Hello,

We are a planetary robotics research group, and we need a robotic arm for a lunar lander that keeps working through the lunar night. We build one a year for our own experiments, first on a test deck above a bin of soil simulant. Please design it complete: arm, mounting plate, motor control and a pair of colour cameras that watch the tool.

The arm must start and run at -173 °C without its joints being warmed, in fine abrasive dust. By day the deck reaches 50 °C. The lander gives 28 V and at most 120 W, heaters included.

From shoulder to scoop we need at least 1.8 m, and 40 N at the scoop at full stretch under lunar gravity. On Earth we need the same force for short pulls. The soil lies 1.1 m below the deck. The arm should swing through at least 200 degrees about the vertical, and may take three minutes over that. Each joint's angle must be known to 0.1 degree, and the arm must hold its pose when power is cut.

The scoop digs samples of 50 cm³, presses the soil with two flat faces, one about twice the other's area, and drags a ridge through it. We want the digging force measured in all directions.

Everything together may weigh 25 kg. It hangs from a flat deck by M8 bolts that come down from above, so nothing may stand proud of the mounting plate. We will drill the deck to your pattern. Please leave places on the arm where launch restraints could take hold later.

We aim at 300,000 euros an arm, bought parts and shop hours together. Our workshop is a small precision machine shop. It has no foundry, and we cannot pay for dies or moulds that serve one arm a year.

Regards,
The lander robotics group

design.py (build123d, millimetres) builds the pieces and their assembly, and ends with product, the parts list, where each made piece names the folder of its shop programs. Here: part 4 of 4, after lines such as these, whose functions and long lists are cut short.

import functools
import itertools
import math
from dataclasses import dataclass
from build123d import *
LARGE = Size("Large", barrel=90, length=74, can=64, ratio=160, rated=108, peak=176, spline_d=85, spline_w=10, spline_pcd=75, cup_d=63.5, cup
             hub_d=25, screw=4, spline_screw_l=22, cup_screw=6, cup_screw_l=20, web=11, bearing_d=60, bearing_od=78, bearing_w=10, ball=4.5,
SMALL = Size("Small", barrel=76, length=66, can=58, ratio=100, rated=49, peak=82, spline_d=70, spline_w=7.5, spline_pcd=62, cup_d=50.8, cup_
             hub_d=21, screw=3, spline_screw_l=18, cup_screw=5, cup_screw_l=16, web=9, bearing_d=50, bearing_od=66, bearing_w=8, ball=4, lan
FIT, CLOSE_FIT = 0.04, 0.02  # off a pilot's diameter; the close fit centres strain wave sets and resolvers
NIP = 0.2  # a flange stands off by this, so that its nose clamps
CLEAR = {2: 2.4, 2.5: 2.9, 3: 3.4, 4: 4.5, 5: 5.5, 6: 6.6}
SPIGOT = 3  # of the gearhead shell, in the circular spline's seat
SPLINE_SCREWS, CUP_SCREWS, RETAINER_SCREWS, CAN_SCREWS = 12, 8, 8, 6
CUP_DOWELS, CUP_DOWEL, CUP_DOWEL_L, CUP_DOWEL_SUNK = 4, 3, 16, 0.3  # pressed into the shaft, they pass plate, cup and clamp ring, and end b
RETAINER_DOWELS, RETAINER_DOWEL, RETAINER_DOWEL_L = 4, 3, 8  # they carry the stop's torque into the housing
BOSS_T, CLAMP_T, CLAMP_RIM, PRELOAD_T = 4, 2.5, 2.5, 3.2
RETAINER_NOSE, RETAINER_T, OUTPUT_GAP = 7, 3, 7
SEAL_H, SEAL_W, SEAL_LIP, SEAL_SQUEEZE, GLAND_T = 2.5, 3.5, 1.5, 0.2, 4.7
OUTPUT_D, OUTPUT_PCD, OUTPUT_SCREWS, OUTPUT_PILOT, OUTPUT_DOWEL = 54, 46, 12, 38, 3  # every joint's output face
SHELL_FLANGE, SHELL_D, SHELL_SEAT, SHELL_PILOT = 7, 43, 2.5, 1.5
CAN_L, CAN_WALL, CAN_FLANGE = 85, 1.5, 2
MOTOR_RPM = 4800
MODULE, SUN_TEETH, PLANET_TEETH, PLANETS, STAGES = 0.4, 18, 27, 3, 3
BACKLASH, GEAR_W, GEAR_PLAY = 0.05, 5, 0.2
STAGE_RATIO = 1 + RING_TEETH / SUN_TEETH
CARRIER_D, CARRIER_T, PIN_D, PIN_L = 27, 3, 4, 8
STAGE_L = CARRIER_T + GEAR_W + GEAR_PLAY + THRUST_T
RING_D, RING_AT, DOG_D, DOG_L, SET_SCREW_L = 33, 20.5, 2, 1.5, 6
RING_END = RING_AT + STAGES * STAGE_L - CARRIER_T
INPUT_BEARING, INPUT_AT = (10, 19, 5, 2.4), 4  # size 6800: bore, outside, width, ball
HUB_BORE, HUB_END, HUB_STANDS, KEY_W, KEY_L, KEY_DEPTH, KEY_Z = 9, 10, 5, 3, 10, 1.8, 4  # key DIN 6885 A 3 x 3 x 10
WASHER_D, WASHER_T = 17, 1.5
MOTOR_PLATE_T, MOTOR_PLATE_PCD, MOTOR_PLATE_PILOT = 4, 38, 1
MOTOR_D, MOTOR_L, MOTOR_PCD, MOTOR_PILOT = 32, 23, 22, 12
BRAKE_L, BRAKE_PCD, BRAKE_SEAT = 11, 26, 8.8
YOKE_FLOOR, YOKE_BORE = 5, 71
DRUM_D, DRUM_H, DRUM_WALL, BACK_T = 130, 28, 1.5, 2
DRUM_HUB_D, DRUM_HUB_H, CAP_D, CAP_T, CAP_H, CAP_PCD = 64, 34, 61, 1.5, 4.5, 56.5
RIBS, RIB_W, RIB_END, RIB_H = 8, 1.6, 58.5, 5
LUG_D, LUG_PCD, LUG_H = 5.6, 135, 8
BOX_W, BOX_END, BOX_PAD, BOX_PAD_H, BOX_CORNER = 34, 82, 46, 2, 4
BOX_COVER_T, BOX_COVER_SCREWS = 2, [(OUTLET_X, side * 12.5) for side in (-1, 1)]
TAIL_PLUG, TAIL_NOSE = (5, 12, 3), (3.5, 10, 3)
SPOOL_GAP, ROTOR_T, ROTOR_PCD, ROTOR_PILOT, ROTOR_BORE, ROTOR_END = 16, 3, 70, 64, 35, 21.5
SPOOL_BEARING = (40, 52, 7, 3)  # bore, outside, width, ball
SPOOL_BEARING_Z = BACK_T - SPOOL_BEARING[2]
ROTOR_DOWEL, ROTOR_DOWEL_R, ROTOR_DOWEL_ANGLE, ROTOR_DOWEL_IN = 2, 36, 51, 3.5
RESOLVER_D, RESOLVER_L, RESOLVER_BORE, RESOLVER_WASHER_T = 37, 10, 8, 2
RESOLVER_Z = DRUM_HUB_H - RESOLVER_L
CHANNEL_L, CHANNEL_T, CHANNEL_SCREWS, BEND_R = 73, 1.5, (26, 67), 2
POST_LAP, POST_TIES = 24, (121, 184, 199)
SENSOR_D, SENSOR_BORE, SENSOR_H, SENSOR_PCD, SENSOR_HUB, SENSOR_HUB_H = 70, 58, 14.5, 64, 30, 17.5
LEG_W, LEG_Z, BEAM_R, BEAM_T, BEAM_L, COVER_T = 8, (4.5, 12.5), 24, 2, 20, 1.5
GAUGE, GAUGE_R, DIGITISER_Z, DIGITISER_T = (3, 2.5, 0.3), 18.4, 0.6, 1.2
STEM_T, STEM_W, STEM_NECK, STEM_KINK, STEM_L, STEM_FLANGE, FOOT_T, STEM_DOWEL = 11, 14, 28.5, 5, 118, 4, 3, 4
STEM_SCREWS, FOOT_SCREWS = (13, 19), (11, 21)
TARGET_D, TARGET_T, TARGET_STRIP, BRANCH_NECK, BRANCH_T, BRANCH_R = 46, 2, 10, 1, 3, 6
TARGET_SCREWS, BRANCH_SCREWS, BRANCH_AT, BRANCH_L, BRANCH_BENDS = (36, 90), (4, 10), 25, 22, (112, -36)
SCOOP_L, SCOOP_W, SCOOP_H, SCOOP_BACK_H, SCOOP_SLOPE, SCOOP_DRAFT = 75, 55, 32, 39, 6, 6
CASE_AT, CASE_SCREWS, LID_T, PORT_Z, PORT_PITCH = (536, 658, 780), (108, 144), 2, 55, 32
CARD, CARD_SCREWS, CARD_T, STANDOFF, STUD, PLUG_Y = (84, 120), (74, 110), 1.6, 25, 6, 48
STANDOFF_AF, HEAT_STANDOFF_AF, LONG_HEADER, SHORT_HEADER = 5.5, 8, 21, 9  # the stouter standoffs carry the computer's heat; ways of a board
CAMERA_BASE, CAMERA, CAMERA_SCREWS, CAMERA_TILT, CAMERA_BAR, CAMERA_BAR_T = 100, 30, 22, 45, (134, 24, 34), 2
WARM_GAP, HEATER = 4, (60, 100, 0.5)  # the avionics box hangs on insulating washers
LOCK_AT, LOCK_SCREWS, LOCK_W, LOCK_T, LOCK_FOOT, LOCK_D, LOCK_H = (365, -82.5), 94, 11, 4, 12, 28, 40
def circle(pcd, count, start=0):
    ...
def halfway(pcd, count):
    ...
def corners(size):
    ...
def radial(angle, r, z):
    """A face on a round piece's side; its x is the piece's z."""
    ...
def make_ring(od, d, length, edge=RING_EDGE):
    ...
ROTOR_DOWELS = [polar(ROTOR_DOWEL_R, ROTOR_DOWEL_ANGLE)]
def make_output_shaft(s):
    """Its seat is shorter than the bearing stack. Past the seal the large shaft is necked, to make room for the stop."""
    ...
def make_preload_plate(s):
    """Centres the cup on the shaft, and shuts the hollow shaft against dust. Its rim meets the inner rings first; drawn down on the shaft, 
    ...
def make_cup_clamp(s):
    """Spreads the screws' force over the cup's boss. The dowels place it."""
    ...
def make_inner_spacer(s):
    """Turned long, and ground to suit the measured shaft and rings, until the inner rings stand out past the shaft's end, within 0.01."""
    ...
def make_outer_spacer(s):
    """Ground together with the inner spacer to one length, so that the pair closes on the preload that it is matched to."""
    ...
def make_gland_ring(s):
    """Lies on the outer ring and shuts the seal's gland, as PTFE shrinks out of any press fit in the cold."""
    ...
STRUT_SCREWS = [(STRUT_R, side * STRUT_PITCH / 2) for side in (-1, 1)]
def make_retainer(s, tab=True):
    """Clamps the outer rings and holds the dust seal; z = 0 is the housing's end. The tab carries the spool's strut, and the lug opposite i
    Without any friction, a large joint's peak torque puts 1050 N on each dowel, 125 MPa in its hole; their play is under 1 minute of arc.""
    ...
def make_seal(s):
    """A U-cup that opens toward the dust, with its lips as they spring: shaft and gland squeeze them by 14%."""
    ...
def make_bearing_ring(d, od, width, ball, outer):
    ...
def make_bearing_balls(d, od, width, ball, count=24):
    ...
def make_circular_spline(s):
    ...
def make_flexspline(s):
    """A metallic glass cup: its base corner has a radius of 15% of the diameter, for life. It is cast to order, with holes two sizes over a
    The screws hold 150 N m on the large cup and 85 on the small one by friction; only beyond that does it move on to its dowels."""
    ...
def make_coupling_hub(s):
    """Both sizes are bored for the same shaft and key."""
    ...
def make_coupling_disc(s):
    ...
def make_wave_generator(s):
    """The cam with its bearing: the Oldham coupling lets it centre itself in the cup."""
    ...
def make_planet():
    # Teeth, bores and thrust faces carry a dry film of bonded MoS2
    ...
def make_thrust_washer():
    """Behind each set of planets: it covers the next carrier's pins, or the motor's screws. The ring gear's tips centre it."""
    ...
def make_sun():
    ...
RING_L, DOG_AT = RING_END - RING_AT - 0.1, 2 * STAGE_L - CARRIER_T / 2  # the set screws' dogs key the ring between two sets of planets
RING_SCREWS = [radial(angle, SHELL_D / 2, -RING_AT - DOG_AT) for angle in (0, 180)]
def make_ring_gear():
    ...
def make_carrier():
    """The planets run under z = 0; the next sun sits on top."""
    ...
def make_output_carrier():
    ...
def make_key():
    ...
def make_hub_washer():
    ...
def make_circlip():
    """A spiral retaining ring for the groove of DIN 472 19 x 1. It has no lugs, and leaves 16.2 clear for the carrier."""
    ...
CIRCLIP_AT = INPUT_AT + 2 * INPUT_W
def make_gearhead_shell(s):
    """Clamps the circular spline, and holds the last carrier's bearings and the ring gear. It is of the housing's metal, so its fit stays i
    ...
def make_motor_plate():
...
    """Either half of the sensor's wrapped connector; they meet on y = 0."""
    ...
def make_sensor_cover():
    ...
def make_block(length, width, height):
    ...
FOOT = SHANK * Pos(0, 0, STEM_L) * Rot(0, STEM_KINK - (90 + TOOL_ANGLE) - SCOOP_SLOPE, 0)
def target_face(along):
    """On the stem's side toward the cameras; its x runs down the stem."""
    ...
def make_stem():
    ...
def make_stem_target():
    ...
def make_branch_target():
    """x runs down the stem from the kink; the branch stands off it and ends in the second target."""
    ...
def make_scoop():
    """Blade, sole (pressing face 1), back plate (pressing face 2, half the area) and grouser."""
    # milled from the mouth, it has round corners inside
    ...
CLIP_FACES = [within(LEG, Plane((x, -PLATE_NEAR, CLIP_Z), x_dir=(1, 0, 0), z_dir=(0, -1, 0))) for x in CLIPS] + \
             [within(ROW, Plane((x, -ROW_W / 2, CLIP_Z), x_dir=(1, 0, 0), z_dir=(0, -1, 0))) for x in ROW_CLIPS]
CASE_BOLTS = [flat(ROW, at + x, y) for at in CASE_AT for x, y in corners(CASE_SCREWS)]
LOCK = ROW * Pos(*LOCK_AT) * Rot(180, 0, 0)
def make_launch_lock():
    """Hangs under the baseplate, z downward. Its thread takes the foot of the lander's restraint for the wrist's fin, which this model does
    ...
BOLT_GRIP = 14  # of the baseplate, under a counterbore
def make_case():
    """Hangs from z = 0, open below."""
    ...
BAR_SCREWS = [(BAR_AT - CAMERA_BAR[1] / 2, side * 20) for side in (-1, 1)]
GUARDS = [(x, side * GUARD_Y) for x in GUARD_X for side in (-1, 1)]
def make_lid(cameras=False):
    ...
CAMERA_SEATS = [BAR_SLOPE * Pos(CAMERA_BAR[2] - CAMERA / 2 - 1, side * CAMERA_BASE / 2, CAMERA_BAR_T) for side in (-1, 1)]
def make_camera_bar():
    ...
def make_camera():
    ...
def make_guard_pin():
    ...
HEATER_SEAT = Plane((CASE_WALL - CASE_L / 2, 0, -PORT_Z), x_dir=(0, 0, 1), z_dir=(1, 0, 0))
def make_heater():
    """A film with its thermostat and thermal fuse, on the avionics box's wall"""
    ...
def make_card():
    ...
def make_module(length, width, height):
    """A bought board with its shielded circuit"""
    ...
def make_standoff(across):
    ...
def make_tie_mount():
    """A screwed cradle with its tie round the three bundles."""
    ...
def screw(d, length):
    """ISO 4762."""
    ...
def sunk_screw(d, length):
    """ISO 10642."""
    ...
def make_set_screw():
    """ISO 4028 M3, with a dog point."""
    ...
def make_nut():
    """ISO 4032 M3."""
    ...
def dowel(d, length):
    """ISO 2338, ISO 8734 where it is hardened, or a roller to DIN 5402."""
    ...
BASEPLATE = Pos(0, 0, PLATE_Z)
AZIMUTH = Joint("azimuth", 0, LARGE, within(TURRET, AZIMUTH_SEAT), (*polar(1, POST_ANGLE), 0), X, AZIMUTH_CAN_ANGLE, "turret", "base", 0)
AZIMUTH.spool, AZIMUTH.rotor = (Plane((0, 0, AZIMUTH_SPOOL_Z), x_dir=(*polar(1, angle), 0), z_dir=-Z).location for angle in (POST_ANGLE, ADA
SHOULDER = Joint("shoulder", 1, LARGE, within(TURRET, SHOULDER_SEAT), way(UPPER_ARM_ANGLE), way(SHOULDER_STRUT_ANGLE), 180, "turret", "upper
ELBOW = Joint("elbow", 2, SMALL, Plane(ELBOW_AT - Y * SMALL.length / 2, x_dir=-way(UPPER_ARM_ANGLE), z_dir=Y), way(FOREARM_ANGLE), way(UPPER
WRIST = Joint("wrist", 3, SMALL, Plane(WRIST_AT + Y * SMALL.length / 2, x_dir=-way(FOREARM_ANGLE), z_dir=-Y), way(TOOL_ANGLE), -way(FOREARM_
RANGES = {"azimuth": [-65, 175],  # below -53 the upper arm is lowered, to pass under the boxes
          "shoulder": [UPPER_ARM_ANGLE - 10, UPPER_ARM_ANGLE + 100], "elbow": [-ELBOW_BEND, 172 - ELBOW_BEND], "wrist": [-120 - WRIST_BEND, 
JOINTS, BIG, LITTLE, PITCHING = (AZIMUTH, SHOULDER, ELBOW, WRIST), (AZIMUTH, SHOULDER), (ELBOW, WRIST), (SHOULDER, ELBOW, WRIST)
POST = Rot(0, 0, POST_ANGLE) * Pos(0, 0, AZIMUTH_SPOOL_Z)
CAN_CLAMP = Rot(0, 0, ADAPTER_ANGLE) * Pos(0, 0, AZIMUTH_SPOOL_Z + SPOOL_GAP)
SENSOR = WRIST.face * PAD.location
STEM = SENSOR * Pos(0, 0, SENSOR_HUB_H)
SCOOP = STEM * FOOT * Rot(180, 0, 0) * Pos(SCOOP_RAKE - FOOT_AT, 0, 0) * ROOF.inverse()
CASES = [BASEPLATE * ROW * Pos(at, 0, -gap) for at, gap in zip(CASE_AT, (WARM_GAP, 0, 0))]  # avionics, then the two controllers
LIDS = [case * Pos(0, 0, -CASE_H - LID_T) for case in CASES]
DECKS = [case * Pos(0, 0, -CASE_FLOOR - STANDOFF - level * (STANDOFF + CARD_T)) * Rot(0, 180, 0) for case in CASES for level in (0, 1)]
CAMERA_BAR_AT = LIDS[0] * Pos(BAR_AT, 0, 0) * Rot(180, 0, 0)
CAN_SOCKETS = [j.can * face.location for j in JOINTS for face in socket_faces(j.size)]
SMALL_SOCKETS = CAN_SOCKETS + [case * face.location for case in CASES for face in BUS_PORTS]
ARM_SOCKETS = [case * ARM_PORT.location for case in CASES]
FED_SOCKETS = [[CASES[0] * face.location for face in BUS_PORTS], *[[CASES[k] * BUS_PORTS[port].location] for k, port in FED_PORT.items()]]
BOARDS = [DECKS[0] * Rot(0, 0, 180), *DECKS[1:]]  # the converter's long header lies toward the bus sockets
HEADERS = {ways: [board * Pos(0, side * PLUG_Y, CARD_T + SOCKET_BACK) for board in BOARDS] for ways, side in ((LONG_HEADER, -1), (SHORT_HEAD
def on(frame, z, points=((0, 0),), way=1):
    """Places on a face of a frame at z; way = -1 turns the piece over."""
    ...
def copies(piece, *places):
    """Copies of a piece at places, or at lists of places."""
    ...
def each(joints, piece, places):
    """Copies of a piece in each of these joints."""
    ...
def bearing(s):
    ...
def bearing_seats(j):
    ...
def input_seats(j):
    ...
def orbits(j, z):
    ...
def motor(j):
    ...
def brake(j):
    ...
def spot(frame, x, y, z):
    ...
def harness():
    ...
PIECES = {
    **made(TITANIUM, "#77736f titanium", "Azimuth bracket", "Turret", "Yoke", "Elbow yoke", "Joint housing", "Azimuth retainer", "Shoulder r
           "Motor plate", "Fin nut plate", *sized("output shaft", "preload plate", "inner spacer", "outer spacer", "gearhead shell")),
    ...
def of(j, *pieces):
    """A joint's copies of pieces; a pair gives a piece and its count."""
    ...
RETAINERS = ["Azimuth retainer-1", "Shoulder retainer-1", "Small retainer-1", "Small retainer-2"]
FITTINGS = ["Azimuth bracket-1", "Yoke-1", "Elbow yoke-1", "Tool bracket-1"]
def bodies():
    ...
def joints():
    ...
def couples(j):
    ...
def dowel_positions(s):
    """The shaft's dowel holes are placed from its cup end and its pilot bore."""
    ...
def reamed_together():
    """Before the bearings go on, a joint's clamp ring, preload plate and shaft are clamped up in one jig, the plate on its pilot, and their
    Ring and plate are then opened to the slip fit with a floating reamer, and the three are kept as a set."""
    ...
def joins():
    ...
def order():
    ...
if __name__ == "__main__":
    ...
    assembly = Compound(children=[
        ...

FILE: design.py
        *each(BIG, make_gearhead_shell(LARGE), lambda j: j.case),  # Large gearhead shell
        *each(BIG, screw(LARGE.screw, LARGE.spline_screw_l), lambda j: on(j.case, -SHELL_SEAT, circle(LARGE.spline_pcd, SPLINE_SCREWS), -1)),  # Large spline screw
        *each(BIG, make_can(LARGE), lambda j: j.can),  # Large can
        *each(LITTLE, make_output_shaft(SMALL), lambda j: j.out),  # Small output shaft
        *each(LITTLE, make_bearing_ring(*bearing(SMALL), True), bearing_seats),  # Small bearing outer ring
        *each(LITTLE, make_bearing_ring(*bearing(SMALL), False), bearing_seats),  # Small bearing inner ring
        *each(LITTLE, make_bearing_balls(*bearing(SMALL)), bearing_seats),  # Small bearing balls
        *each(LITTLE, make_inner_spacer(SMALL), lambda j: on(j.out, SMALL.bearing_z + SMALL.bearing_w)),  # Small inner spacer
        *each(LITTLE, make_outer_spacer(SMALL), lambda j: on(j.case, SMALL.bearing_z + SMALL.bearing_w)),  # Small outer spacer
        *each(LITTLE, make_seal(SMALL), lambda j: on(j.case, SMALL.length + RETAINER_T - SEAL_LIP - SEAL_W)),  # Small seal
        *each(LITTLE, make_gland_ring(SMALL), lambda j: on(j.case, SMALL.bearing_end)),  # Small gland ring
        *each(LITTLE, make_preload_plate(SMALL), lambda j: on(j.out, SMALL.cup_z)),  # Small preload plate
        *each(LITTLE, make_flexspline(SMALL), lambda j: j.out),  # Small flexspline
        *each(LITTLE, make_cup_clamp(SMALL), lambda j: on(j.out, SMALL.cup_z - BOSS_T - CLAMP_T)),  # Small cup clamp
        *each(LITTLE, screw(SMALL.cup_screw, SMALL.cup_screw_l), lambda j: on(j.out, SMALL.cup_z - BOSS_T - CLAMP_T, circle(SMALL.boss_pcd, CUP_SCREWS), -1)),  # Small cup screw
        *each(LITTLE, make_circular_spline(SMALL), lambda j: on(j.case, SPIGOT)),  # Small circular spline
        *each(LITTLE, make_wave_generator(SMALL), lambda j: j.case),  # Small wave generator
        *each(LITTLE, make_coupling_hub(SMALL), lambda j: j.case),  # Small coupling hub
        *each(LITTLE, make_coupling_disc(SMALL), lambda j: j.case),  # Small coupling disc
        *each(LITTLE, make_gearhead_shell(SMALL), lambda j: j.case),  # Small gearhead shell
        *each(LITTLE, screw(SMALL.screw, SMALL.spline_screw_l), lambda j: on(j.case, -SHELL_SEAT, circle(SMALL.spline_pcd, SPLINE_SCREWS), -1)),  # Small spline screw
        *each(LITTLE, make_can(SMALL), lambda j: j.can),  # Small can
        AZIMUTH.strut * Pos(0, 0, LARGE.length) * make_retainer(LARGE, tab=False),  # Azimuth retainer-1
        SHOULDER.strut * Pos(0, 0, LARGE.length) * make_retainer(LARGE),  # Shoulder retainer-1
        *each(LITTLE, make_retainer(SMALL), lambda j: on(j.strut, SMALL.length)),  # Small retainer
        *each(JOINTS, screw(2.5, 8), lambda j: on(j.strut, j.size.length + RETAINER_T, halfway(j.size.retainer_pcd, RETAINER_SCREWS))),  # Retainer screw
        *each(JOINTS, dowel(RETAINER_DOWEL, RETAINER_DOWEL_L), lambda j: on(j.strut, j.size.length + RETAINER_T - RETAINER_DOWEL_L, j.size.retainer_dowels)),  # Retainer dowel
        *each(JOINTS, screw(4, 12), lambda j: on(j.face, YOKE_FLOOR, halfway(OUTPUT_PCD, OUTPUT_SCREWS))),  # Output screw
        *each(JOINTS, dowel(OUTPUT_DOWEL, 8), lambda j: on(j.face, -5, [(OUTPUT_PCD / 2, 0)])),  # Output dowel
        *each(JOINTS, dowel(CUP_DOWEL, CUP_DOWEL_L), lambda j: on(j.out, j.size.cup_z - BOSS_T - CLAMP_T + CUP_DOWEL_SUNK, j.size.cup_dowels)),  # Cup dowel
        # Gearmotors
        *each(JOINTS, make_bearing_ring(*INPUT_BEARING, True), input_seats),  # Input bearing outer ring
        *each(JOINTS, make_bearing_ring(*INPUT_BEARING, False), input_seats),  # Input bearing inner ring
        *each(JOINTS, make_bearing_balls(*INPUT_BEARING, 10), input_seats),  # Input bearing balls
        *each(JOINTS, make_circlip(), lambda j: on(j.case, -CIRCLIP_AT - 1)),  # Circlip
        *each(JOINTS, make_output_carrier(), lambda j: j.gear(0)),  # Output carrier
        *each(JOINTS, make_key(), lambda j: j.case * radial(0, HUB_BORE / 2 - KEY_DEPTH, KEY_Z).location),  # Key
        *each(JOINTS, make_hub_washer(), lambda j: on(j.case, j.size.spline_z)),  # Hub washer
        *each(JOINTS, screw(3, 10), lambda j: on(j.case, j.size.spline_z + WASHER_T)),  # Hub screw
        *each(JOINTS, make_carrier(), lambda j: [j.gear(stage) for stage in range(1, STAGES)]),  # Carrier
        *each(JOINTS, dowel(PIN_D, PIN_L), lambda j: orbits(j, CARRIER_T - PIN_L)),  # Planet pin
        *each(JOINTS, make_planet(), lambda j: orbits(j, -GEAR_PLAY / 2 - GEAR_W)),  # Planet
        *each(JOINTS, make_thrust_washer(), lambda j: [j.gear(stage) * Pos(0, 0, CARRIER_T - STAGE_L) for stage in range(STAGES)]),  # Thrust washer
        *each(JOINTS, make_sun(), lambda j: [j.gear(stage) * Pos(0, 0, CARRIER_T - STAGE_L) for stage in range(STAGES)]),  # Sun
        *each(JOINTS, make_ring_gear(), lambda j: on(j.case, -RING_AT - RING_L)),  # Ring gear
        *each(JOINTS, make_set_screw(), lambda j: [j.case * face.offset((RING_D - FIT - SHELL_D) / 2 + SET_SCREW_L - DOG_L).location for face in RING_SCREWS]),  # Ring set screw
        *each(JOINTS, make_motor_plate(), lambda j: on(j.case, -RING_END)),  # Motor plate
        *each(JOINTS, screw(2.5, 8), lambda j: on(motor(j), 0, halfway(MOTOR_PLATE_PCD, 4), -1)),  # Motor plate screw
        *each(JOINTS, sunk_screw(2.5, 8), lambda j: on(motor(j), MOTOR_PLATE_T - 0.1, halfway(MOTOR_PCD, 3))),  # Motor screw
        *each(JOINTS, make_motor_case(), motor),  # Motor case
        *each(JOINTS, make_motor_winding(), motor),  # Motor winding
        *each(JOINTS, make_motor_rotor(), motor),  # Motor rotor
        *each(JOINTS, make_brake(), brake),  # Brake
        *each(JOINTS, make_brake_disc(), brake),  # Brake disc
        *each(JOINTS, screw(2, 12), lambda j: on(brake(j), -BRAKE_SEAT, circle(BRAKE_PCD, 2), -1)),  # Brake screw
        *each(JOINTS, screw(2.5, 6), lambda j: on(j.can, -SHELL_FLANGE - CAN_FLANGE, circle(j.size.can_pcd, CAN_SCREWS, 15), -1)),  # Can screw
        # Spools
        *each((AZIMUTH, SHOULDER, ELBOW), make_spool_rotor(), lambda j: j.rotor),  # Spool rotor
        WRIST.rotor * make_spool_rotor(window=True),  # Wrist rotor-1
        WRIST.rotor * ROTOR_WAY.location * make_felt_bush(),  # Felt bush-1
        *each(JOINTS, screw(3, 8), lambda j: on(j.rotor, ROTOR_T - SPOOL_GAP, halfway(ROTOR_PCD, 4))),  # Rotor screw
        *each(JOINTS, dowel(ROTOR_DOWEL, 6), lambda j: on(j.rotor, -SPOOL_GAP - ROTOR_DOWEL_IN, ROTOR_DOWELS)),  # Rotor dowel
        *each(JOINTS, make_back_plate(), lambda j: j.spool),  # Spool back plate
        *each(JOINTS, screw(3, 8), lambda j: on(j.spool, BACK_T, STRUT_SCREWS)),  # Back plate screw
        *each(JOINTS, make_bearing_ring(*SPOOL_BEARING, True), lambda j: on(j.spool, SPOOL_BEARING_Z)),  # Spool bearing outer ring
        *each(JOINTS, make_bearing_ring(*SPOOL_BEARING, False), lambda j: on(j.spool, SPOOL_BEARING_Z)),  # Spool bearing inner ring
        *each(JOINTS, make_bearing_balls(*SPOOL_BEARING), lambda j: on(j.spool, SPOOL_BEARING_Z)),  # Spool bearing balls
        *each(JOINTS, make_flex_coil(), lambda j: j.spool),  # Flex coil
        *each(JOINTS, make_coil_sleeve(), lambda j: j.rotor),  # Coil sleeve
        *each(JOINTS, make_spool_plug(), lambda j: [j.spool * OUTER_PORT, j.rotor * INNER_PORT]),  # Spool plug
        *each(JOINTS, make_drum(), lambda j: j.spool),  # Spool drum
        *each(JOINTS, screw(2, 10), lambda j: on(j.spool, LUG_H, halfway(LUG_PCD, RIBS))),  # Drum screw
        *each(JOINTS, make_resolver_stator(), lambda j: on(j.spool, RESOLVER_Z)),  # Resolver stator
        *each(JOINTS, make_spool_plug(TAIL_PLUG, TAIL_NOSE), lambda j: j.spool * TAIL_PORT),  # Resolver plug
        *each(JOINTS, make_box_cover(), lambda j: on(j.spool, DRUM_H + BOX_PAD_H)),  # Box cover
        *each(JOINTS, screw(2, 5), lambda j: on(j.spool, DRUM_H + BOX_PAD_H + BOX_COVER_T, BOX_COVER_SCREWS)),  # Box cover screw
        *each(JOINTS, make_resolver_rotor(), lambda j: on(j.rotor, RESOLVER_Z)),  # Resolver rotor
        *each(JOINTS, make_resolver_washer(), lambda j: on(j.rotor, DRUM_HUB_H)),  # Resolver washer
        *each(JOINTS, sunk_screw(2.5, 8), lambda j: on(j.rotor, DRUM_HUB_H + RESOLVER_WASHER_T - 0.1)),  # Resolver screw
        *each(JOINTS, make_cap(), lambda j: on(j.spool, DRUM_HUB_H)),  # Spool cap

        *each(JOINTS, screw(2, 5), lambda j: on(j.spool, DRUM_HUB_H + CAP_T, halfway(CAP_PCD, RIBS))),  # Cap screw
        *each((SHOULDER, ELBOW), make_strut(LONG_STRUT), lambda j: on(j.strut, j.size.length + RETAINER_T)),  # Long strut
        WRIST.strut * Pos(0, 0, SMALL.length + RETAINER_T) * make_strut(SHORT_STRUT),  # Short strut-1
        *each(PITCHING, screw(3, 8), lambda j: on(j.strut, j.size.length + NIP, STRUT_SCREWS, -1)),  # Strut screw
        POST * make_post(),  # Post-1
        *copies(sunk_screw(4, 14), [POST * face.offset(-0.1).location for face in POST_SCREWS]),  # Post screw
        POST * make_channel(),  # Channel-1
        *copies(screw(2.5, 6), [POST * face.location for face in channel_faces(CHANNEL_T)]),  # Channel screw
        *copies(make_tie(), [POST * Pos(0, 0, z) for z in POST_TIES]),  # Cable tie
        CAN_CLAMP * make_can_clamp(),  # Can clamp-1
        CAN_CLAMP * CLAMP_SCREW.location * screw(3, 12),  # Clamp screw-1
        CAN_CLAMP * CLAMP_DOG.offset((LARGE.can - SMALL.barrel) / 2 + SET_SCREW_L - DOG_L).location * make_set_screw(),  # Clamp dog-1
        # Tool
        WRIST.face * make_tool_bracket(),  # Tool bracket-1
        SENSOR * make_force_sensor(),  # Force sensor-1
        *copies(make_block(*GAUGE), [SENSOR * place for place in GAUGES]),  # Strain gauge
        SENSOR * Pos(0, 0, DIGITISER_Z) * make_digitiser(),  # Bridge digitiser-1
        SENSOR * TOOL_PORT * make_tool_plug(),  # Sensor socket-1
        SENSOR * TOOL_PORT * Rot(0, 0, 180) * make_tool_plug(),  # Sensor plug-1
        SENSOR * Pos(0, 0, SENSOR_H) * make_sensor_cover(),  # Sensor cover-1
        *copies(screw(3, 20), on(SENSOR, SENSOR_H + COVER_T, SENSOR_SCREWS)),  # Sensor screw
        STEM * Pos(0, 0, -7) * dowel(STEM_DOWEL, 12),  # Stem dowel-1
        STEM * make_stem(),  # Stem-1
        *copies(screw(3, 10), on(STEM, STEM_FLANGE, corners(STEM_SCREWS))),  # Stem screw
        STEM * target_face(sum(TARGET_SCREWS) / 2).location * make_stem_target(),  # Stem target-1
        STEM * target_face(0).location * make_branch_target(),  # Branch target-1
        *copies(screw(2.5, 6), [STEM * target_face(along).offset(t).location for screws, t in ((TARGET_SCREWS, TARGET_T), (BRANCH_SCREWS, BRANCH_T)) for along in screws]),  # Target screw
        SCOOP * make_scoop(),  # Scoop-1
        *copies(screw(2.5, 6), on(STEM * FOOT, -FOOT_T, corners(FOOT_SCREWS), -1)),  # Scoop screw
        # Boxes and connectors
        *copies(make_case(), CASES),  # Case
        *copies(screw(4, 20), on(BASEPLATE, BOLT_GRIP, [(p.X, p.Y) for p in CASE_BOLTS[4:]])),  # Case screw
        *copies(screw(4, 25), on(BASEPLATE, BOLT_GRIP, [(p.X, p.Y) for p in CASE_BOLTS[:4]])),  # Warm box screw
        *copies(make_ring(10, CLEAR[4], WARM_GAP), on(CASES[0], 0, corners(CASE_SCREWS))),  # Insulating washer
        CASES[0] * HEATER_SEAT.location * make_heater(),  # Heater-1
        BASEPLATE * LOCK * make_launch_lock(),  # Launch lock-1
        *copies(screw(4, 25), on(BASEPLATE * LOCK, LOCK_FOOT + LOCK_T, circle(LOCK_SCREWS, 2))),  # Lock screw
        LIDS[0] * make_lid(cameras=True),  # Avionics lid-1
        *copies(make_lid(), LIDS[1:]),  # Controller lid
        *copies(screw(3, 8), *[on(lid, 0, corners(CASE_SCREWS), -1) for lid in LIDS]),  # Lid screw
        *copies(make_standoff(HEAT_STANDOFF_AF), *[on(deck, -STANDOFF, corners(CARD_SCREWS)) for deck in DECKS[:2]]),  # Heat standoff
        *copies(make_standoff(STANDOFF_AF), *[on(deck, -STANDOFF, corners(CARD_SCREWS)) for deck in DECKS[2:]]),  # Standoff
        BOARDS[0] * make_module(60, 70, 12),  # Power converter-1
        BOARDS[1] * make_module(45, 60, 6),  # Computer-1
        *copies(make_card(), BOARDS[2:]),  # Axis card
        *copies(make_socket(LONG_HEADER, screwed=False), HEADERS[LONG_HEADER]),  # Long header
        *copies(make_plug(LONG_HEADER), HEADERS[LONG_HEADER]),  # Long card plug
        *copies(make_socket(SHORT_HEADER, screwed=False), HEADERS[SHORT_HEADER]),  # Short header
        *copies(make_plug(SHORT_HEADER), HEADERS[SHORT_HEADER]),  # Short card plug
        *copies(screw(3, 6), *[on(deck, CARD_T, corners(CARD_SCREWS)) for deck in DECKS[1::2]]),  # Card screw
        CAMERA_BAR_AT * make_camera_bar(),  # Camera bar-1
        *copies(screw(3, 8), on(LIDS[0], -CAMERA_BAR_T, BAR_SCREWS, -1)),  # Camera bar screw
        *copies(make_nut(), on(LIDS[0], LID_T, BAR_SCREWS)),  # Camera bar nut
        *copies(make_guard_pin(), on(LIDS[0], 0, GUARDS, -1)),  # Guard pin
        *copies(make_nut(), on(LIDS[0], LID_T, GUARDS)),  # Guard nut
        *copies(make_camera(), [CAMERA_BAR_AT * seat for seat in CAMERA_SEATS]),  # Camera
        *copies(screw(2.5, 6), *[on(CAMERA_BAR_AT * seat, -CAMERA_BAR_T, circle(CAMERA_SCREWS, 2, 90), -1) for seat in CAMERA_SEATS]),  # Camera screw
        *copies(make_socket(15), SMALL_SOCKETS),  # Socket
        *copies(make_plug(15), SMALL_SOCKETS),  # Plug
        *copies(make_lead_plug(15), CAN_SOCKETS, *FED_SOCKETS),  # Lead plug
        *copies(make_socket(37), ARM_SOCKETS),  # Arm socket
        *copies(make_plug(37), ARM_SOCKETS),  # Arm plug
        *copies(make_lead_plug(37), ARM_SOCKETS),  # Arm lead plug
        *copies(screw(2, 5), *[on(seat, SOCKET_T, circle(micro_d(ways)[1], 2)) for seats, ways in ((SMALL_SOCKETS, 15), (ARM_SOCKETS, 37)) for seat in seats]),  # Socket screw
        *copies(make_tie_mount(), [BASEPLATE * face.location for face in CLIP_FACES]),  # Tie mount
        *copies(screw(3, 6), [BASEPLATE * face.offset(1.5).location for face in CLIP_FACES]),  # Tie mount screw
    ])

    product = {
        "name": "COLDArm, cold operable lunar deployable arm",
        "yearly": 1,
        "pieces": PIECES,
        "bodies": bodies(),
        "joins": joins(),
        "tolerances": {**{f"{s.name} output shaft": dowel_positions(s) for s in (LARGE, SMALL)}, "together": reamed_together()},
        "joints": joints(),
        "stops": [{"joint": j.name, "at": at, "between": [FITTINGS[j.number], RETAINERS[j.number]]} for j in JOINTS for at in RANGES[j.name]],
        "couples": [couple for j in JOINTS for couple in couples(j)],
        # The motor's continuous 0.02 N m x 125 x 160 or 100, at 45% efficiency on dry film, gives 180 or 112 N m. The cards chop the current at 0.49 or 0.37 A, which is the strain wave
        #   set's peak; below that, each joint's own limit is set on the dynamometer, in steps of 0.2 N m.
        # At full stretch with 40 N, shoulder and elbow carry 95 and 46 N m on the Moon, which they are sized for. On Earth it is 169 and 68, under the peak; long tests there need an offloader.
        # The wave generators turn at 38 rpm, so the sets are rated by their largest average torque. The figures are those of steel cups
        "drives": [{"joint": j.name, "by": of(j, "Motor case", "Motor rotor"), "rated": j.size.rated, "peak": j.size.peak, "speed": round(6 * MOTOR_RPM / STAGE_RATIO ** STAGES / j.size.ratio, 1), "brake": True}
                   for j in JOINTS],
        "tools": [{"on": "Scoop-1", "at": list(spot(SCOOP, SCOOP_L / 2, 0, 0)), "payload_kg": 4}],  # the rating is a force at the tip, 40 N, not a mass
        "carries": [{"on": ["Scoop-1"], "newtons": 40}],
        # Rails: 28 V, 4.5 A from the lander, on three pins a pole of the avionics box's first Micro-D. Its fused converter gives 5 V, 6 A for computer and cameras, and a switched 28 V, 3 A to each
        #   controller box by a jumper, which also carries RS-485 and the stop loop. Each axis card has a 1 A fuse, and makes its own 5 V, 0.2 A.
        #   It also feeds the avionics box's heater, 35 W; that box and the cameras are all that is kept warm.
        # Motors (0.49 A at most): one axis card each, three half bridges of 2.5 A with an enable each; azimuth and shoulder in the first box, elbow and wrist in the second.
        # Brakes (0.087 A, wound for 24 V so that they release when hot): a current-limiting transistor on the same card, which holds them to about 0.1 A when their 288 ohm have fallen to 60 in the cold.
        # Hall sensors and thermometer: that card's inputs. Resolver: three pairs to its 16-bit converter, 2.5 minutes of arc or 1.5 mm at the scoop.
        #   All run in their box's bundle along baseplate and post, then from spool to spool, plugged at both ends of each, to the two Micro-D plugs of the joint's can (3 A a pin).
        # Force sensor: six half bridges into its own digitiser; 5 V, 0.08 A and RS-485 by the third bundle through all four spools to the computer. Cameras: one lead each to the computer.
        # The cards shed their heat through ground planes and standoffs into the cases. Their parts are MOS, C0G ceramic and solid tantalum, and their headers Micro-D;
        #   every lot of parts is screened at -180 C, and every card is cycled to that cold and started there.
        # Stop: the lander opens the stop loop; two switches in series on each card then cut motor and brake supply, and the brakes close. The second stays latched off until it is armed anew.
        "cables": harness(),
        "order": order(),
        "show": [{"move": dict(zip(RANGES, pose)), "seconds": 1} for pose in (
            (35, -8, -30, -18), (35, -1.5, -34, -24), (35, 1.5, 0, 8), (35, -8, 20, -62), (-10, -8, -12, 62), (0, 0, 0, 0))],
        "stands": False,
        "mounted": ["Baseplate-1"],
        "digs": ["Scoop-1"],
        "spec": {"grams": 21000, "volts": 28, "watts": 120,
                 "hot": {"Heater-1": 30},  # where its thermostat opens
                 "loads": [{"joint": j.name, "newton_metres": j.size.peak} for j in JOINTS]},
    }
